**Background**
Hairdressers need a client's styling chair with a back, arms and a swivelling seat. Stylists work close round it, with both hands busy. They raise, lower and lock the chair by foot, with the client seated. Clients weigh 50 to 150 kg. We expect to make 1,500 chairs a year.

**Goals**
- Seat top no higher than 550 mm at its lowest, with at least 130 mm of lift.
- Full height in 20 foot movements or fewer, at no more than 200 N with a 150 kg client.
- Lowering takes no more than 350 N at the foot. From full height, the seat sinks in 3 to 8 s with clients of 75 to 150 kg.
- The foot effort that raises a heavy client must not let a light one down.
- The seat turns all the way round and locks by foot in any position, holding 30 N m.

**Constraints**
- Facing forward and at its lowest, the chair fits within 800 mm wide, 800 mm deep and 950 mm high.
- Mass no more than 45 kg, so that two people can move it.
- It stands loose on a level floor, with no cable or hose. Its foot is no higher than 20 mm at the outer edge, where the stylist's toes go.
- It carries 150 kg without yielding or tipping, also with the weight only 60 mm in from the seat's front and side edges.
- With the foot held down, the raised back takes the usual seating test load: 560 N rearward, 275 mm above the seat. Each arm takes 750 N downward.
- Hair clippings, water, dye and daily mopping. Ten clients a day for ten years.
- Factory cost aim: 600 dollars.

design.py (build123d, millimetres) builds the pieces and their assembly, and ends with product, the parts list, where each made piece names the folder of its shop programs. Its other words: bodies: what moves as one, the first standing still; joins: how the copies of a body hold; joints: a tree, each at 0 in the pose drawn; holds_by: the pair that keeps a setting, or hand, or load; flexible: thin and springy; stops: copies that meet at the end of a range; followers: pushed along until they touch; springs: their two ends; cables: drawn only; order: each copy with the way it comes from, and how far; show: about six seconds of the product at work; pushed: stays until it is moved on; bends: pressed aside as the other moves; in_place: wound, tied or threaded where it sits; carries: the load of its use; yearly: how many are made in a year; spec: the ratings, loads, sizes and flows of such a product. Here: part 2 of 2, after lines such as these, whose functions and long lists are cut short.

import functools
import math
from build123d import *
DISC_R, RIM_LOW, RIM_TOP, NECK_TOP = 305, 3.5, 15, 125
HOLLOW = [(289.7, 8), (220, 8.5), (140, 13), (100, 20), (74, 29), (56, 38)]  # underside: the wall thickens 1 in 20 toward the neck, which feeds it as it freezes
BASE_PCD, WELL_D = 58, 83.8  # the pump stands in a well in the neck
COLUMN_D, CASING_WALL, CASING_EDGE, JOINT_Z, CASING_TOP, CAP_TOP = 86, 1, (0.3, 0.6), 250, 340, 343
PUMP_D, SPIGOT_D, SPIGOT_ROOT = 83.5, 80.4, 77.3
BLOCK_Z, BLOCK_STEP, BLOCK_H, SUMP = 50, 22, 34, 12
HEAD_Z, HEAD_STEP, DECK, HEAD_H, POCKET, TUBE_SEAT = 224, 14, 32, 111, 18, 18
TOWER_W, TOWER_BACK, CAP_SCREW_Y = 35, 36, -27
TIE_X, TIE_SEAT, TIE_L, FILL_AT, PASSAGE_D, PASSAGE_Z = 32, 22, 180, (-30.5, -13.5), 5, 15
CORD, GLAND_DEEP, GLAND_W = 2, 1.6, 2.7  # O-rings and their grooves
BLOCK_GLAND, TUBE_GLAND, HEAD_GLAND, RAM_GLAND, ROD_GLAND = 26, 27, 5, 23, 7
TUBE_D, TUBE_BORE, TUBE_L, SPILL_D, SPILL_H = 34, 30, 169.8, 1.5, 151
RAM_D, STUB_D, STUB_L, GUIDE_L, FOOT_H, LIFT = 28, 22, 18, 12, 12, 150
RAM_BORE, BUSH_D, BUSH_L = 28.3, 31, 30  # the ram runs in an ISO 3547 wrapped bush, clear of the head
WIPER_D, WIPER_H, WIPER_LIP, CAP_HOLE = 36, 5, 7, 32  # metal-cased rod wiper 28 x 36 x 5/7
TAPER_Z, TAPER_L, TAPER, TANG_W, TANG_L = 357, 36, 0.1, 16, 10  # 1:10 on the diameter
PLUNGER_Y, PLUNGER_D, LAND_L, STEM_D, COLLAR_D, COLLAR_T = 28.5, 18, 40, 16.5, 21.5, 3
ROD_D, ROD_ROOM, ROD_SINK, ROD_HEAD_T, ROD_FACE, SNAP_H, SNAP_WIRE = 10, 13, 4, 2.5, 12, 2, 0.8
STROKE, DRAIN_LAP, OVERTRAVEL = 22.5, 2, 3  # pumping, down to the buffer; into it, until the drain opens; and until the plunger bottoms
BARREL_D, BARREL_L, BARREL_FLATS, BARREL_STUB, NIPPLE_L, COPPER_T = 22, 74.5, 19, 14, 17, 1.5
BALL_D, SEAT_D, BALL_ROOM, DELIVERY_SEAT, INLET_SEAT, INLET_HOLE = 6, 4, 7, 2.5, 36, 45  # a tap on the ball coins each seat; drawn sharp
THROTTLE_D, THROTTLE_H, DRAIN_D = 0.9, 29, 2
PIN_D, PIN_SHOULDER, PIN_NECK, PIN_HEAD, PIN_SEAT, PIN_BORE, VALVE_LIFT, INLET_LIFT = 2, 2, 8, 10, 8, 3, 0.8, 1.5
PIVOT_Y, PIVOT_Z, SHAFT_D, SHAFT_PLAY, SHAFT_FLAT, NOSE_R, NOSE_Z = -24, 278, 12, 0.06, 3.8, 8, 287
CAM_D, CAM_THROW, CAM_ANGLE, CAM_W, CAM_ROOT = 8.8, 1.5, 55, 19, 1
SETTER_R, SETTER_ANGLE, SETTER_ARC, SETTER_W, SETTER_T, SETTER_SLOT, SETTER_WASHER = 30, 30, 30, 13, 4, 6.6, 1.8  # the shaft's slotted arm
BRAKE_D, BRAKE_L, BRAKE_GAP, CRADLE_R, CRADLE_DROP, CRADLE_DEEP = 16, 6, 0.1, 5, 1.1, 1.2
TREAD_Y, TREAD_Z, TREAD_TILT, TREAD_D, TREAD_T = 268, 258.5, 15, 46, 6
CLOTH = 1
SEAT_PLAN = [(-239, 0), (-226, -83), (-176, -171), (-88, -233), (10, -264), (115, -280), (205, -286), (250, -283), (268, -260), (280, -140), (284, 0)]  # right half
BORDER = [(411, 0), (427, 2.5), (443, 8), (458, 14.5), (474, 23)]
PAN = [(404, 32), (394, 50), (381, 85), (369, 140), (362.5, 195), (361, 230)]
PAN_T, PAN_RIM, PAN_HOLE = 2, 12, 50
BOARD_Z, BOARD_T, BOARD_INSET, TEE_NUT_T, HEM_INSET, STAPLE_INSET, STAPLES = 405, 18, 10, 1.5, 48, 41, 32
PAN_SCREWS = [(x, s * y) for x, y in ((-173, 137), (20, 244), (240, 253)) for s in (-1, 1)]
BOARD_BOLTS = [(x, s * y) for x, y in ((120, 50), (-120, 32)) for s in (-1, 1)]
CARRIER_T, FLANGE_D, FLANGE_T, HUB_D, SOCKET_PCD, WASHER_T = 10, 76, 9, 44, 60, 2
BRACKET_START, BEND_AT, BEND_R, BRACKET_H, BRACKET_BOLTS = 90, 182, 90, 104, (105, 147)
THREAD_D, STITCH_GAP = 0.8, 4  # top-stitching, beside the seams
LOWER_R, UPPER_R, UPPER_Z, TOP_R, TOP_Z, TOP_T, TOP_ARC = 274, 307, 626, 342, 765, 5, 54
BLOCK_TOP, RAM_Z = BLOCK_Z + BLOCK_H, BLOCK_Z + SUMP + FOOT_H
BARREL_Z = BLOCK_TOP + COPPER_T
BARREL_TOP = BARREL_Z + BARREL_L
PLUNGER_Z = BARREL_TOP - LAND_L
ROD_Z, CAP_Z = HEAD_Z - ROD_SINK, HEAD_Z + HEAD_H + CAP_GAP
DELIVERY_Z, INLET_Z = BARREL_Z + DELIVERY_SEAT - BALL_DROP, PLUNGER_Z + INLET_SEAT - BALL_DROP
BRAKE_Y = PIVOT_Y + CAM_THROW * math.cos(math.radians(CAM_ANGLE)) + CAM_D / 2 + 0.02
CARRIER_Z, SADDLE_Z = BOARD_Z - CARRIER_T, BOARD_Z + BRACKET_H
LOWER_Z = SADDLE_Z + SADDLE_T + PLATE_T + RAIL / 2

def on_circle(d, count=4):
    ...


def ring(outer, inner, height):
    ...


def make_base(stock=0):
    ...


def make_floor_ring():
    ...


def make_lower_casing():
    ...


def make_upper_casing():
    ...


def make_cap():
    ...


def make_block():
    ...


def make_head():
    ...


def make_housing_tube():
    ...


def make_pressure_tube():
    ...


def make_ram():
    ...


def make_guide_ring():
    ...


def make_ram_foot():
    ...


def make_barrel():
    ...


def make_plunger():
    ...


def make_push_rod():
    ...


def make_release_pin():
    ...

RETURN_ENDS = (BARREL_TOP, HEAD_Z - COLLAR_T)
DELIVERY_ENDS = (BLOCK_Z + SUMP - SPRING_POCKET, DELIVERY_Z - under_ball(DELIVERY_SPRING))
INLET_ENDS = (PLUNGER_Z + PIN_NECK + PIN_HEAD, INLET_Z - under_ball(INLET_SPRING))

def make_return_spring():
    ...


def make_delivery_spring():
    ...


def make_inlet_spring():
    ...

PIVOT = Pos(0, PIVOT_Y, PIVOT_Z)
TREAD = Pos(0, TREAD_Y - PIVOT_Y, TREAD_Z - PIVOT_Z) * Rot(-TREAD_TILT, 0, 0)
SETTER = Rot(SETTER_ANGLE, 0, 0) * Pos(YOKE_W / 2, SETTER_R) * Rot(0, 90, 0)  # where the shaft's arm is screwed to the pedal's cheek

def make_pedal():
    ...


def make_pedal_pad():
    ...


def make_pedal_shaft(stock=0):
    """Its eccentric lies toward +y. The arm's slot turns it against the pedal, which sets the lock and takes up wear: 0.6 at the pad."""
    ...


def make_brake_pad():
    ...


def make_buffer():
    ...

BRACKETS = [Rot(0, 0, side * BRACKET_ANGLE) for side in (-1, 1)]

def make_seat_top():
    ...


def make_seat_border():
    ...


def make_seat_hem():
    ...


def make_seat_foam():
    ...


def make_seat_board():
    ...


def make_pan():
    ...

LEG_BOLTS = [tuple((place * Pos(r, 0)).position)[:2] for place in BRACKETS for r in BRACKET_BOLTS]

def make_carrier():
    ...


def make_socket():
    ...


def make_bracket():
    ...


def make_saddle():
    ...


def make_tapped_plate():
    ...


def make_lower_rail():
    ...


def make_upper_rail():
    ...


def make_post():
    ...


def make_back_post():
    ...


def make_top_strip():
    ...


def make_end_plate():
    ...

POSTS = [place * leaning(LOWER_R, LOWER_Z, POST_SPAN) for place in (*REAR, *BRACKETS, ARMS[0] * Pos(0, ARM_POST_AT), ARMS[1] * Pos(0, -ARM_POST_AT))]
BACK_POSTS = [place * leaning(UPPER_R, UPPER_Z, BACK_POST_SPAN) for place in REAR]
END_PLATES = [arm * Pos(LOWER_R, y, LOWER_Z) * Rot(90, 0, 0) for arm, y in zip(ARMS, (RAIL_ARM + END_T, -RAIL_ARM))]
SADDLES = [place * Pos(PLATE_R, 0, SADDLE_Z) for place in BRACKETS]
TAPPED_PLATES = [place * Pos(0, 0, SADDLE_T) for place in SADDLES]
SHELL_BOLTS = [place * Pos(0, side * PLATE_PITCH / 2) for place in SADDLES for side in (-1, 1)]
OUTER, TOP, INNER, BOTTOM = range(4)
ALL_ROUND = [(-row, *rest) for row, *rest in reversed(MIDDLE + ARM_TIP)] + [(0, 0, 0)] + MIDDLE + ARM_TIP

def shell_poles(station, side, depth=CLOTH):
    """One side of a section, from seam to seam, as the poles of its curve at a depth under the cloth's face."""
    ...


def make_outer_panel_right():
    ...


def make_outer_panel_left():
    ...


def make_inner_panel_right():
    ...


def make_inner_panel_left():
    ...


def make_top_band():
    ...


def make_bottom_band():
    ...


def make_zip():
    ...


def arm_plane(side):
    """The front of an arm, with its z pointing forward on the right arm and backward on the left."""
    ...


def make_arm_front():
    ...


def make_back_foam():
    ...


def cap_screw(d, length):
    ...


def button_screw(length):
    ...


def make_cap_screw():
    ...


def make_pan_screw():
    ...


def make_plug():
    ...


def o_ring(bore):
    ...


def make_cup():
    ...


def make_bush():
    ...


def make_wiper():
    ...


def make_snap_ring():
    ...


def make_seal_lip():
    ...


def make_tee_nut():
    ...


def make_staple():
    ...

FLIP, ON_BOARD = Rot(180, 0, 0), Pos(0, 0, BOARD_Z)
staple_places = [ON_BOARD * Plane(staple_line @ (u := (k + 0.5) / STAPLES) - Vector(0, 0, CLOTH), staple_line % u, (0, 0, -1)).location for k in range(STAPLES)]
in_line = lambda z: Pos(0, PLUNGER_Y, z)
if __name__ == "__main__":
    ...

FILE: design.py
    base_seats, socket_seats, carrier_seats = ([Pos(x, y, z) * FLIP for x, y in points] for points, z in (
        (on_circle(BASE_PCD), HOLLOW[-1][1]), (on_circle(SOCKET_PCD), CARRIER_Z - FLANGE_T), (BOARD_BOLTS + LEG_BOLTS, CARRIER_Z)))
    ON_WASHER = Pos(0, 0, WASHER_T)

    ball, plug, housing_ring, tie_ring, lock_washer = Sphere(BALL_D / 2), make_plug(), o_ring(77), ring(13, 10, 1), ring(12.7, 8.1, WASHER_T)
    bracket, saddle, tapped_plate, short_post, back_post, end_plate = make_bracket(), make_saddle(), make_tapped_plate(), make_post(), make_back_post(), make_end_plate()
    arm_front, tee_nut, staple, pan_screw, seal_lip = make_arm_front(), make_tee_nut(), make_staple(), make_pan_screw(), make_seal_lip()

    assembly = Compound(children=[
        Location() * make_base(),  # Base-1
        Location() * make_floor_ring(),  # Floor ring-1
        *[seat * lock_washer for seat in base_seats + socket_seats + carrier_seats],  # Lock washer
        *[seat * ON_WASHER * cap_screw(8, 30) for seat in base_seats],  # Base screw
        Pos(0, 0, NECK_TOP) * make_lower_casing(),  # Lower casing-1
        Pos(0, 0, JOINT_Z) * make_upper_casing(),  # Upper casing-1
        Pos(0, 0, CAP_Z) * make_cap(),  # Cap-1
        Pos(0, 0, CAP_Z) * make_wiper(),  # Wiper-1
        Pos(0, CAP_SCREW_Y, CAP_TOP) * make_cap_screw(),  # Cap screw-1
        Pos(0, 0, BLOCK_Z) * make_block(),  # Block-1
        Pos(0, 0, HEAD_Z) * make_head(),  # Head-1
        Pos(0, 0, HEAD_Z + HEAD_H - BUSH_L) * make_bush(),  # Ram bush-1
        Pos(0, 0, BLOCK_Z + BLOCK_STEP) * make_housing_tube(),  # Housing tube-1
        Pos(0, 0, BLOCK_Z + BLOCK_STEP) * make_pressure_tube(),  # Pressure tube-1
        *[Pos(x, 0, HEAD_Z + TIE_SEAT) * tie_ring for x in (-TIE_X, TIE_X)],  # Tie bolt seal
        *[Pos(x, 0, HEAD_Z + TIE_SEAT) * seal_lip for x in (-TIE_X, TIE_X)],  # Tie bolt seal lip
        *[Pos(x, 0, HEAD_Z + TIE_SEAT + 1) * cap_screw(8, TIE_L) for x in (-TIE_X, TIE_X)],  # Tie bolt
        Pos(0, 1 - PUMP_D / 2, BLOCK_Z + PASSAGE_Z) * Rot(90, 0, 0) * plug,  # Plug-1
        Pos(*FILL_AT, HEAD_Z + DECK) * plug,  # Plug-2
        *[Pos(0, 0, z + GLAND_W / 2) * housing_ring for z in (BLOCK_Z + BLOCK_GLAND, HEAD_Z + HEAD_GLAND)],  # Housing O-ring
        Pos(0, 0, BLOCK_Z + TUBE_GLAND + GLAND_W / 2) * o_ring(TUBE_D),  # Tube O-ring-1
        Pos(0, 0, HEAD_Z + RAM_GLAND + GLAND_W / 2) * o_ring(RAM_D),  # Ram O-ring-1
        in_line(HEAD_Z + ROD_GLAND + GLAND_W / 2) * o_ring(ROD_D),  # Rod O-ring-1
        in_line(BLOCK_TOP) * ring(18, 14.2, COPPER_T),  # Barrel seal-1
        in_line(BARREL_Z) * make_barrel(),  # Barrel-1
        in_line(DELIVERY_ENDS[0]) * make_delivery_spring(),  # Delivery spring-1
        in_line(DELIVERY_Z) * ball,  # Valve ball-1
        in_line(RETURN_ENDS[0]) * make_return_spring(),  # Return spring-1
        in_line(PLUNGER_Z) * make_plunger(),  # Plunger-1
        in_line(PLUNGER_Z) * make_release_pin(),  # Release pin-1
        in_line(INLET_ENDS[0]) * make_inlet_spring(),  # Inlet spring-1
        in_line(INLET_Z) * ball,  # Valve ball-2
        in_line(ROD_Z) * make_push_rod(),  # Push rod-1
        in_line(ROD_Z + SNAP_H) * make_snap_ring(),  # Snap ring-1
        in_line(HEAD_Z + POCKET) * make_buffer(),  # Buffer-1
        PIVOT * make_pedal(),  # Pedal-1
        PIVOT * TREAD * make_pedal_pad(),  # Pedal pad-1
        PIVOT * Rot(-CAM_ANGLE, 0, 0) * make_pedal_shaft(),  # Pedal shaft-1
        PIVOT * SETTER * Pos(0, 0, SETTER_T) * ring(13.5, 6.5, SETTER_WASHER),  # Setting washer-1
        PIVOT * SETTER * Pos(0, 0, SETTER_T + SETTER_WASHER) * cap_screw(6, 12),  # Setting screw-1
        Pos(0, BRAKE_Y, PIVOT_Z) * Rot(-90, 0, 0) * make_brake_pad(),  # Brake pad-1
        Pos(0, 0, RAM_Z) * make_ram(),  # Ram-1
        Pos(0, 0, RAM_Z + STUB_L - GUIDE_L) * make_guide_ring(),  # Guide ring-1
        Pos(0, 0, RAM_Z + STUB_L - GUIDE_L) * FLIP * make_cup(),  # Ram cup-1
        Pos(0, 0, RAM_Z - FOOT_H) * make_ram_foot(),  # Ram foot-1
        Pos(0, 0, RAM_Z - FOOT_H + 7) * FLIP * cap_screw(6, 16),  # Foot screw-1
        Pos(0, 0, TAPER_Z) * make_socket(),  # Socket-1
        *[seat * ON_WASHER * cap_screw(8, 20) for seat in socket_seats],  # Socket screw
        Pos(0, 0, CARRIER_Z) * make_carrier(),  # Carrier-1
        *[seat * ON_WASHER * cap_screw(8, 25) for seat in carrier_seats],  # Carrier screw
        ON_BOARD * make_seat_board(),  # Seat board-1
        *[Pos(x, y, BOARD_Z + BOARD_T - TEE_NUT_T) * tee_nut for x, y in BOARD_BOLTS],  # Tee nut
        ON_BOARD * make_seat_foam(),  # Seat foam-1
        ON_BOARD * make_seat_top(),  # Seat top-1
        ON_BOARD * make_seat_border(),  # Seat border-1
        ON_BOARD * make_seat_hem(),  # Seat hem-1
        *[place * staple for place in staple_places],  # Staple
        ON_BOARD * make_pan(),  # Pan-1
        *[Pos(x, y, PAN[0][0] - PAN_T) * FLIP * pan_screw for x, y in PAN_SCREWS],  # Pan screw
        *[place * Pos(BEND_AT, 0, BOARD_Z) * bracket for place in BRACKETS],  # Bracket
        *[place * saddle for place in SADDLES],  # Saddle
        *[place * FLIP * button_screw(16) for place in SHELL_BOLTS],  # Shell screw
        *[place * tapped_plate for place in TAPPED_PLATES],  # Tapped plate
        Pos(0, 0, LOWER_Z) * make_lower_rail(),  # Lower rail-1
        Pos(0, 0, UPPER_Z) * make_upper_rail(),  # Upper rail-1
        *[place * short_post for place in POSTS],  # Post
        *[place * back_post for place in BACK_POSTS],  # Back post
        Pos(0, 0, TOP_Z) * make_top_strip(),  # Top strip-1
        *[place * end_plate for place in END_PLATES],  # End plate
        Location() * make_back_foam(),  # Back foam-1
        Location() * make_outer_panel_right(),  # Outer panel right-1
        Location() * make_outer_panel_left(),  # Outer panel left-1
        Location() * make_inner_panel_right(),  # Inner panel right-1
        Location() * make_inner_panel_left(),  # Inner panel left-1
        Location() * make_top_band(),  # Top band-1
        Location() * make_bottom_band(),  # Bottom band-1
        Location() * make_zip(),  # Zip-1
        arm_plane(1).location * arm_front,  # Arm front-1
        arm_plane(-1).offset(-CLOTH).location * arm_front,  # Arm front-2
    ])


def swing(stroke):
    """The pedal's angle that pushes the plunger down so far."""
    up, out = NOSE_Z - PIVOT_Z, PLUNGER_Y - PIVOT_Y
    return math.degrees(math.atan2(up, out) + math.asin((stroke - up) / math.hypot(up, out)))


SWING = swing(STROKE + OVERTRAVEL)  # fully down, to lower the chair
LOCK = 6  # lifted until the pad meets the ram; play and strain let it go on to about 14 degrees, of 20 that it has room for
RISE = STROKE * (PLUNGER_D / TUBE_BORE) ** 2  # of the chair, for one stroke
VINYL, ALUMINIUM = "#24282a leather", "aluminium 6061-T6"
STEEL, STRONG_STEEL, CUTTING_STEEL, ALLOY_STEEL = "mild steel S235", "structural steel S355", "free-cutting steel 11SMnPb30", "alloy steel 42CrMo4"
BONDED_SEAL = "bonded seal M8, 8.7 x 13 x 1, nitrile, 400 bar"
PANELS = ["Outer panel right", "Outer panel left", "Inner panel right", "Inner panel left", "Top band", "Bottom band"]


def made(names, material, finish, **more):
    return {name: {"folder": name.lower().replace(" ", "_").replace("-", "_"), "material": material, "finish": finish, **more} for name in names}

def copies(name, count):
    return [f"{name}-{k + 1}" for k in range(count)]


def put(names, way=(0, 0, 1), travel=60, **more):
    return {"put": [names] if isinstance(names, str) else names, "from": list(way), "travel": travel, **more}


def thread(d, pitch, start, end, male=False):
    return {"male": male, "d": d, "pitch": pitch, "from": [0, 0, start], "to": [0, 0, end]}


def axial(name, on, moves, z, span, **more):
    return {"name": name, "type": "slide", "on": on, "moves": moves, "at": [0, PLUNGER_Y, z], "axis": [0, 0, 1], "range": span, **more}


def sprung(name, low, high, ends):
    return {"copy": name, "from": [low, [0, PLUNGER_Y, ends[0]]], "to": [high, [0, PLUNGER_Y, ends[1]]]}


def stitching(points):
    line = Edge.make_spline(points)
    return {"d": THREAD_D, "finish": "#3a3e41 plastic", "through": [["chair", list(point), list(line.tangent_at(point))] for point in points]}

def on_cover(side, station, share):
    """A point on the cloth's face, a share of the way across its panel, but no nearer to a seam than the stitching."""
    curve = Edge.make_bezier(*shell_poles(station, side, 0))
    return curve @ min(max(share, STITCH_GAP / curve.length), 1 - STITCH_GAP / curve.length)


STITCHES = [*([on_cover(TOP, station, edge) for station in ALL_ROUND[2:-2]] for edge in (0, 1)),  # along both edges of the top band
            *([on_cover(OUTER, (side * STITCH_GAP / 120, 0, 0), share) for share in (0, 0.05, 0.2, 0.4, 0.6, 0.8, 0.95, 1)] for side in (-1, 1)),  # either side of the back's rear seam
            *([Vector(SEAT_PLAN[0][0] + inset, side * STITCH_GAP, z) for z, inset in BORDER] for side in (-1, 1))]  # and of the seat's
BELOW = (0, 0, -1)
OUTWARD = [list((place * Pos(1, 0)).position) for place in BRACKETS]
FRAME = ["Lower rail-1", "Upper rail-1", "Top strip-1", *copies("Post", 6), *copies("Back post", 2), *copies("End plate", 2), *copies("Tapped plate", 2)]
BACK_COVER = [f"{name}-1" for name in PANELS] + copies("Arm front", 2) + ["Zip-1"]
SEAT_COVER = ["Seat top-1", "Seat border-1", "Seat hem-1"]
WASHERS = copies("Lock washer", 16)  # 4 under the base, 4 under the socket, 8 under the carrier

product = {
    "name": "Hydraulic salon styling chair",
    "yearly": 1500,
    "pieces": {
        **made(["Base"], "aluminium A356", "chrome"),
        **made(["Cap"], ALUMINIUM, "chrome"),
        **made(["Block"], ALUMINIUM, "aluminium"),
        **made(["Head"], ALUMINIUM, "grey anodised aluminium"),
        **made(["Lower casing", "Upper casing"], STEEL, "chrome"),
        **made(["Housing tube"], STRONG_STEEL, "steel"),  # precision tube E355: it carries the tie bolts' preload and the column's bending
        **made(["Pressure tube"], STEEL, "steel"),
        **made(["Ram"], "steel C45", "chrome"),
        **made(["Pedal"], ALLOY_STEEL, "chrome"),
        **made(["Pedal shaft"], ALLOY_STEEL, "blackened steel"),
        **made(["Plunger", "Push rod"], ALLOY_STEEL, "steel"),
        **made(["Barrel"], CUTTING_STEEL, "steel", threads=[thread(BARREL_STUB, 1.5, -NIPPLE_L, -3, True)]),
        **made(["Release pin"], CUTTING_STEEL, "steel"),
        **made(["Return spring", "Delivery spring", "Inlet spring"], "spring steel", "steel"),
        **made(["Guide ring"], "acetal (POM)", "white plastic"),
        **made(["Ram foot"], "brass C360", "brass"),
        **made(["Brake pad"], "phenolic laminate", "brown plastic"),
        **made(["Floor ring", "Pedal pad"], "rubber NBR", "black rubber"),
        **made(["Buffer"], "TPU", "black rubber"),
        **made(["Socket"], STRONG_STEEL, "zinc steel"),
        **made(["Carrier"], STRONG_STEEL, "black paint"),
        **made(["Bracket", "Saddle"], STRONG_STEEL, "chrome"),
        **made(["Lower rail", "Upper rail", "Post", "Back post", "Top strip", "End plate", "Tapped plate"], STRONG_STEEL, "steel"),
        **made(["Seat board"], "plywood", "beech"),
        **made(["Seat foam", "Back foam"], "foam", "dark grey foam"),
        **made([*PANELS, "Arm front", "Seat top", "Seat border", "Seat hem"], "fabric", VINYL),  # vinyl-coated cloth, cut flat with 6 of seam allowance and sewn; each panel is made as it lies on the foam, without the turned-in allowance
        **made(["Pan"], "ABS", "#4b4f52 plastic"),
        "Base screw": {"bought": "ISO4762 M8x30"},
        "Tie bolt": {"bought": f"ISO4762 M8x{TIE_L}"},  # tightened to 18 N m, in thread-locking compound
        "Setting screw": {"bought": "ISO4762 M6x12"},  # class 12.9, tightened to 14 N m
        "Foot screw": {"bought": "ISO4762 M6x16"},  # set in thread-locking compound
        "Socket screw": {"bought": "ISO4762 M8x20"},
        "Carrier screw": {"bought": "ISO4762 M8x25"},
        "Shell screw": {"bought": "ISO7380 M8x16"},  # set in thread-locking compound
        "Cap screw": {"bought": "ISO10642 M5x20", "finish": "chrome"},
        "Pan screw": {"bought": "TAPPING 3.5x16"},
        "Valve ball": {"bought": f"BALL {BALL_D}"},
        **{f"{name} O-ring": {"bought": f"ORING {bore}x{CORD}", "material": "rubber NBR"} for name, bore in (("Housing", 77), ("Tube", TUBE_D), ("Ram", RAM_D), ("Rod", ROD_D))},
        "Ram cup": {"bought": "hydraulic rod seal 22 x 30 x 5, polyurethane u-cup, 400 bar", "material": "polyurethane 93 shore a", "finish": "blue", "grams": 1.6},  # with two like lips, sold for rods and pistons
        "Ram bush": {"bought": f"wrapped composite bush {RAM_D} x {BUSH_D} x {BUSH_L}", "material": "mild steel strip with sintered bronze and PTFE lining", "finish": "tin-plated steel", "grams": 32},
        "Wiper": {"bought": f"rod wiper {RAM_D} x {WIPER_D} x {WIPER_H}/{WIPER_LIP}, nitrile lip in a metal case", "material": "rubber NBR", "finish": "black rubber", "grams": 6},
        "Snap ring": {"bought": "round wire snap ring DIN 7993 A10, on a shaft 10, wire 0.8", "material": "spring steel", "finish": "steel, oiled", "grams": 0.12, "flexible": True},
        "Barrel seal": {"bought": "flat sealing ring DIN 7603 14 x 18 x 1.5, copper, for M14", "material": "copper, annealed", "finish": "copper", "grams": 1.3},
        "Tie bolt seal": {"bought": BONDED_SEAL, "material": "zinc steel", "finish": "zinc steel", "grams": 0.4},  # its steel ring carries the preload
        "Tie bolt seal lip": {"bought": BONDED_SEAL, "material": "rubber NBR", "finish": "black rubber", "grams": 0.03},
        "Plug": {"bought": "taper screw plug DIN906 M8x1, steel, hexagon socket 4", "material": STEEL, "finish": "blackened steel", "grams": 2.5, "threads": [thread(8, 1, 0, -8, True)]},  # set in thread sealant; drawn without its taper
        "Lock washer": {"bought": "spring lock washer M8, DIN 7980, square section, 8.1 x 12.7 x 2", "material": "zinc steel", "finish": "zinc steel", "grams": 1},
        "Setting washer": {"bought": "wedge-locking washer M6, 6.5 x 13.5 x 1.8", "material": "zinc steel", "finish": "zinc steel", "grams": 1.5},
        "Zip": {"bought": "coil zip No. 5, black, 1.25 m, with slider", "material": "polyester", "finish": "black plastic", "grams": 22},  # its chain alone is drawn
        "Tee nut": {"bought": "tee nut M8 x 15, four prongs, steel", "material": "mild steel", "finish": "zinc steel", "grams": 7, "threads": [thread(8, 1.25, -13.5, TEE_NUT_T)]},
        "Staple": {"bought": "staple 80/8, crown 12.8 x leg 8, upholstery", "material": "zinc steel", "finish": "zinc steel", "grams": 0.13},
    },
    "bodies": {
        "column": [],
        "chair": ["Ram-1", "Guide ring-1", "Ram cup-1", "Ram foot-1", "Foot screw-1", "Socket-1", *copies("Socket screw", 4), "Carrier-1", *copies("Carrier screw", 8), *WASHERS[4:],
                  "Seat board-1", *copies("Tee nut", 4), "Seat foam-1", *SEAT_COVER, *copies("Staple", STAPLES), "Pan-1", *copies("Pan screw", 6),
                  *copies("Bracket", 2), *copies("Saddle", 2), *copies("Shell screw", 4), *FRAME, "Back foam-1", *BACK_COVER],
        "pedal": ["Pedal-1", "Pedal pad-1", "Pedal shaft-1", "Setting washer-1", "Setting screw-1"],
        "plunger": ["Plunger-1", "Release pin-1", "Push rod-1", "Snap ring-1"],
        "delivery ball": ["Valve ball-1"],
        "inlet ball": ["Valve ball-2"],
        "brake pad": ["Brake pad-1"],
    },
    "joins": [
        ["Floor ring-1", "Base-1", "glue"], ["Buffer-1", "Head-1", "glue"], ["Release pin-1", "Plunger-1", "press"], ["Pedal pad-1", "Pedal-1", "snap"],
        ["Socket-1", "Ram-1", "press"],  # a self-holding taper, seated by the sitter's weight and freed by a knock
        ["Ram bush-1", "Head-1", "press"], ["Wiper-1", "Cap-1", "press"], ["Guide ring-1", "Ram-1", "press"], ["Push rod-1", "Plunger-1", "rests"],
        *[[piece, tube, "weld"] for piece in copies("Post", 6) + copies("End plate", 2) for tube in ("Lower rail-1", "Upper rail-1")],  # MIG fillets, in a jig
        *[[piece, other, "weld"] for piece in copies("Back post", 2) for other in ("Upper rail-1", "Top strip-1")],
        *[[plate, "Lower rail-1", "weld"] for plate in copies("Tapped plate", 2)],
        *[[*pair, "weld"] for pair in zip(copies("Saddle", 2), copies("Bracket", 2))],
        *[["Back foam-1", piece, "overmould"] for piece in FRAME],
        ["Seat foam-1", "Seat board-1", "glue"], ["Seat top-1", "Seat foam-1", "glue"],  # spray adhesive
        *[[f"Inner panel {side}-1", "Back foam-1", "glue"] for side in ("right", "left")],
        *[[f"{face} panel {side}-1", other, "sew"] for face, under in (("Outer", "Bottom band-1"), ("Inner", "Zip-1")) for side, front in (("right", "Arm front-1"), ("left", "Arm front-2")) for other in ("Top band-1", under, front)],
        ["Zip-1", "Bottom band-1", "sew"],
        *[[f"{face} panel right-1", f"{face} panel left-1", "sew"] for face in ("Outer", "Inner")],
        *[[front, band, "sew"] for front in copies("Arm front", 2) for band in ("Top band-1", "Bottom band-1")],
        ["Seat top-1", "Seat border-1", "sew"], ["Seat border-1", "Seat hem-1", "sew"],
    ],
    "joints": [
        # the ram stands on the oil that cup and delivery ball shut in, and turns without end until the brake is on
        {"name": "ram", "type": "turn-slide", "on": "column", "moves": "chair", "at": [0, 0, CAP_TOP], "axis": [0, 0, 1], "range": {"slide": [0, LIFT]}, "holds_by": "load"},
        # at rest the pedal lies on the sprung plunger; lifted, its eccentric wedges the pad on the ram and stays by friction
        {"name": "pedal", "type": "hinge", "on": "column", "moves": "pedal", "at": [0, PIVOT_Y, PIVOT_Z], "axis": [-1, 0, 0], "range": [-LOCK, SWING], "holds_by": ["Brake pad-1", "Pedal shaft-1"]},
        axial("plunger", "column", "plunger", BARREL_TOP, [-STROKE - OVERTRAVEL, 0]),
        axial("delivery valve", "column", "delivery ball", DELIVERY_Z, [-VALVE_LIFT, 0]),  # the release pin's lift; the oil opens it too, on each stroke
        axial("inlet valve", "plunger", "inlet ball", INLET_Z, [-INLET_LIFT, 0], holds_by="load"),
        {"name": "brake", "type": "slide", "on": "column", "moves": "brake pad", "at": [0, BRAKE_Y, PIVOT_Z], "axis": [0, 1, 0], "range": [0, BRAKE_GAP + 0.05]},  # past the gap it squeezes the ram
    ],
    "stops": [
        {"joint": "ram.slide", "at": 0, "between": ["Ram foot-1", "Block-1"]},
        {"joint": "ram.slide", "at": LIFT, "between": ["Guide ring-1", "Head-1"]},
        {"joint": "plunger", "at": 0, "between": ["Plunger-1", "Head-1"]},
        {"joint": "plunger", "at": -STROKE - OVERTRAVEL, "between": ["Plunger-1", "Barrel-1"]},
        {"joint": "pedal", "at": SWING, "between": ["Pedal-1", "Push rod-1"]},
        {"joint": "pedal", "at": -LOCK, "between": ["Brake pad-1", "Ram-1"]},
    ],
    "followers": [
        {"joint": "plunger", "between": ["Push rod-1", "Pedal-1"], "toward": 1},
        {"joint": "delivery valve", "between": ["Valve ball-1", "Release pin-1"], "toward": 1},
        {"joint": "brake", "between": ["Brake pad-1", "Pedal shaft-1"], "pushed": True},
    ],
    "bends": [["Buffer-1", "Push rod-1"]],
    "springs": [sprung("Return spring-1", "column", "plunger", RETURN_ENDS), sprung("Delivery spring-1", "column", "delivery ball", DELIVERY_ENDS), sprung("Inlet spring-1", "plunger", "inlet ball", INLET_ENDS)],
    "cables": [stitching(row) for row in STITCHES],
    "order": [
        {"group": "plunger", "steps": [put("Plunger-1"), put("Valve ball-2", BELOW), put("Inlet spring-1", BELOW), put("Release pin-1", BELOW)]},
        {"group": "ram", "steps": [put("Ram-1"), put("Guide ring-1", BELOW), put("Ram cup-1", BELOW), put("Ram foot-1", BELOW), put("Foot screw-1", BELOW)]},
        {"group": "pedal", "steps": [put("Pedal-1"), put("Pedal pad-1", (0, math.sin(math.radians(TREAD_TILT)), math.cos(math.radians(TREAD_TILT))))]},
        {"group": "head", "steps": [put("Head-1"), put("Ram bush-1"), put(["Housing O-ring-2", "Ram O-ring-1", "Rod O-ring-1"], BELOW), put("Buffer-1", travel=100), put("Push rod-1", travel=120), put("Snap ring-1", BELOW)]},
        {"group": "cap", "steps": [put("Cap-1"), put("Wiper-1", BELOW)]},
        {"group": "pump", "steps": [put("Block-1"), put(["Housing O-ring-1", "Tube O-ring-1", "Delivery spring-1", "Barrel seal-1"]), put("Plug-1", (0, -1, 0)), put("Valve ball-1"), put("Barrel-1"),
                                    put("Return spring-1"), put("@plunger", travel=120), put("Pressure tube-1", travel=220), put("@ram", travel=220), put("Housing tube-1", travel=330), put("@head", travel=190),
                                    put(copies("Tie bolt seal", 2) + copies("Tie bolt seal lip", 2), travel=100), put(copies("Tie bolt", 2), travel=280), put("Plug-2", travel=100),
                                    put("Brake pad-1", (0, -1, 0)), put("@pedal", (0, 1, 0), 90), put("Pedal shaft-1", (1, 0, 0)), put("Setting washer-1", (1, 0, 0)), put("Setting screw-1", (1, 0, 0)),  # the lock is set here
                                    put("Lower casing-1", BELOW, 220), put("Upper casing-1", travel=160), put("@cap", travel=70), put("Cap screw-1")]},
        # both covers are sewn whole and pulled over their foam, and the back's is zipped shut; here they go on panel by panel
        {"group": "shell", "steps": [put("Lower rail-1"), put(copies("Tapped plate", 2), BELOW), put(copies("Post", 6)), put("Upper rail-1"), put(copies("End plate", 2), (1, 0, 0)), put(copies("Back post", 2)), put("Top strip-1"),
                                     {"put": ["Back foam-1"], "in_place": "poured"}, put("Top band-1"), put("Inner panel right-1", (0.6, 0.8, 0)), put("Inner panel left-1", (0.6, -0.8, 0)),
                                     put("Outer panel right-1", (-0.6, -0.8, 0)), put("Outer panel left-1", (-0.6, 0.8, 0)), put(copies("Arm front", 2), (1, 0, 0)), put("Bottom band-1", BELOW), put("Zip-1", BELOW)]},
        *[{"group": f"bracket {k}", "steps": [put(f"Bracket-{k}"), put(f"Saddle-{k}")]} for k in (1, 2)],
        {"group": "seat cover", "steps": [put("Seat border-1"), put("Seat top-1")]},
        {"group": "seat", "steps": [put("Seat board-1"), put(copies("Tee nut", 4)), put("Seat foam-1"), put("@seat cover", travel=100), put("@bracket 1", OUTWARD[0], 180), put("@bracket 2", OUTWARD[1], 180),
                                    put("Seat hem-1", BELOW), put(copies("Staple", STAPLES), BELOW), put("Carrier-1", BELOW), put(WASHERS[8:], BELOW), put(copies("Carrier screw", 8), BELOW),
                                    put("Socket-1", BELOW), put(WASHERS[4:8], BELOW), put(copies("Socket screw", 4), BELOW), put("Pan-1", BELOW), put(copies("Pan screw", 6), BELOW), put("@shell"), put(copies("Shell screw", 4), BELOW, 25)]},
        {"group": "stand", "steps": [put("Base-1"), put("Floor ring-1", BELOW), put("@pump", travel=90), put(WASHERS[:4], BELOW), put(copies("Base screw", 4), BELOW)]},
        put("@stand"), put("@seat"),
    ],
    "show": [
        *[step for k in range(1, 11) for step in ({"move": {"pedal": swing(STROKE), "ram.slide": k * RISE}, "seconds": 0.22}, {"move": {"pedal": 0}, "seconds": 0.14})],
        {"move": {"ram.turn": 180}, "seconds": 1}, {"move": {"pedal": -LOCK}, "seconds": 0.3}, {"move": {"pedal": 0}, "seconds": 0.2}, {"move": {"ram.turn": 0}, "seconds": 0.8},
        {"move": {"pedal": SWING}, "seconds": 0.3}, {"move": {"ram.slide": 0}, "seconds": 1}, {"move": {"pedal": 0}, "seconds": 0.2},
    ],
    "carries": [{"on": ["Seat top-1"], "newtons": 1500}],
    "spec": {
        "size": [660, 730, 860],
        "grams": 38000,
        "work": [{"drive": "pedal", "by": "foot", "out": "plunger", "travel": STROKE + OVERTRAVEL, "newtons": 620}],
        "loads": [{"on": "Top strip-1", "newtons": 560, "way": [-1, 0, 0]}, {"on": "Upper rail-1", "newtons": 750, "way": [0, 0, -1], "at": [185, -323, UPPER_Z]}, {"in": "Pressure tube-1", "bar": 24}],
        # the two valves open in turn, the inlet as the plunger rises and the delivery as it falls
        "flows": [{"of": "oil", "bar": 24, "in": [25, 20, 150], "out": [0, 12, BLOCK_Z + PASSAGE_Z], "open": {"inlet valve": -INLET_LIFT, "delivery valve": -VALVE_LIFT}, "shut": {"inlet valve": 0, "delivery valve": 0}},
                  {"of": "oil", "bar": 24, "in": [0, 12, BLOCK_Z + PASSAGE_Z], "out": [25, 20, 150], "open": {"pedal": SWING}, "shut": {"pedal": swing(STROKE)}, "bore": THROTTLE_D}],  # lowering
    },
}
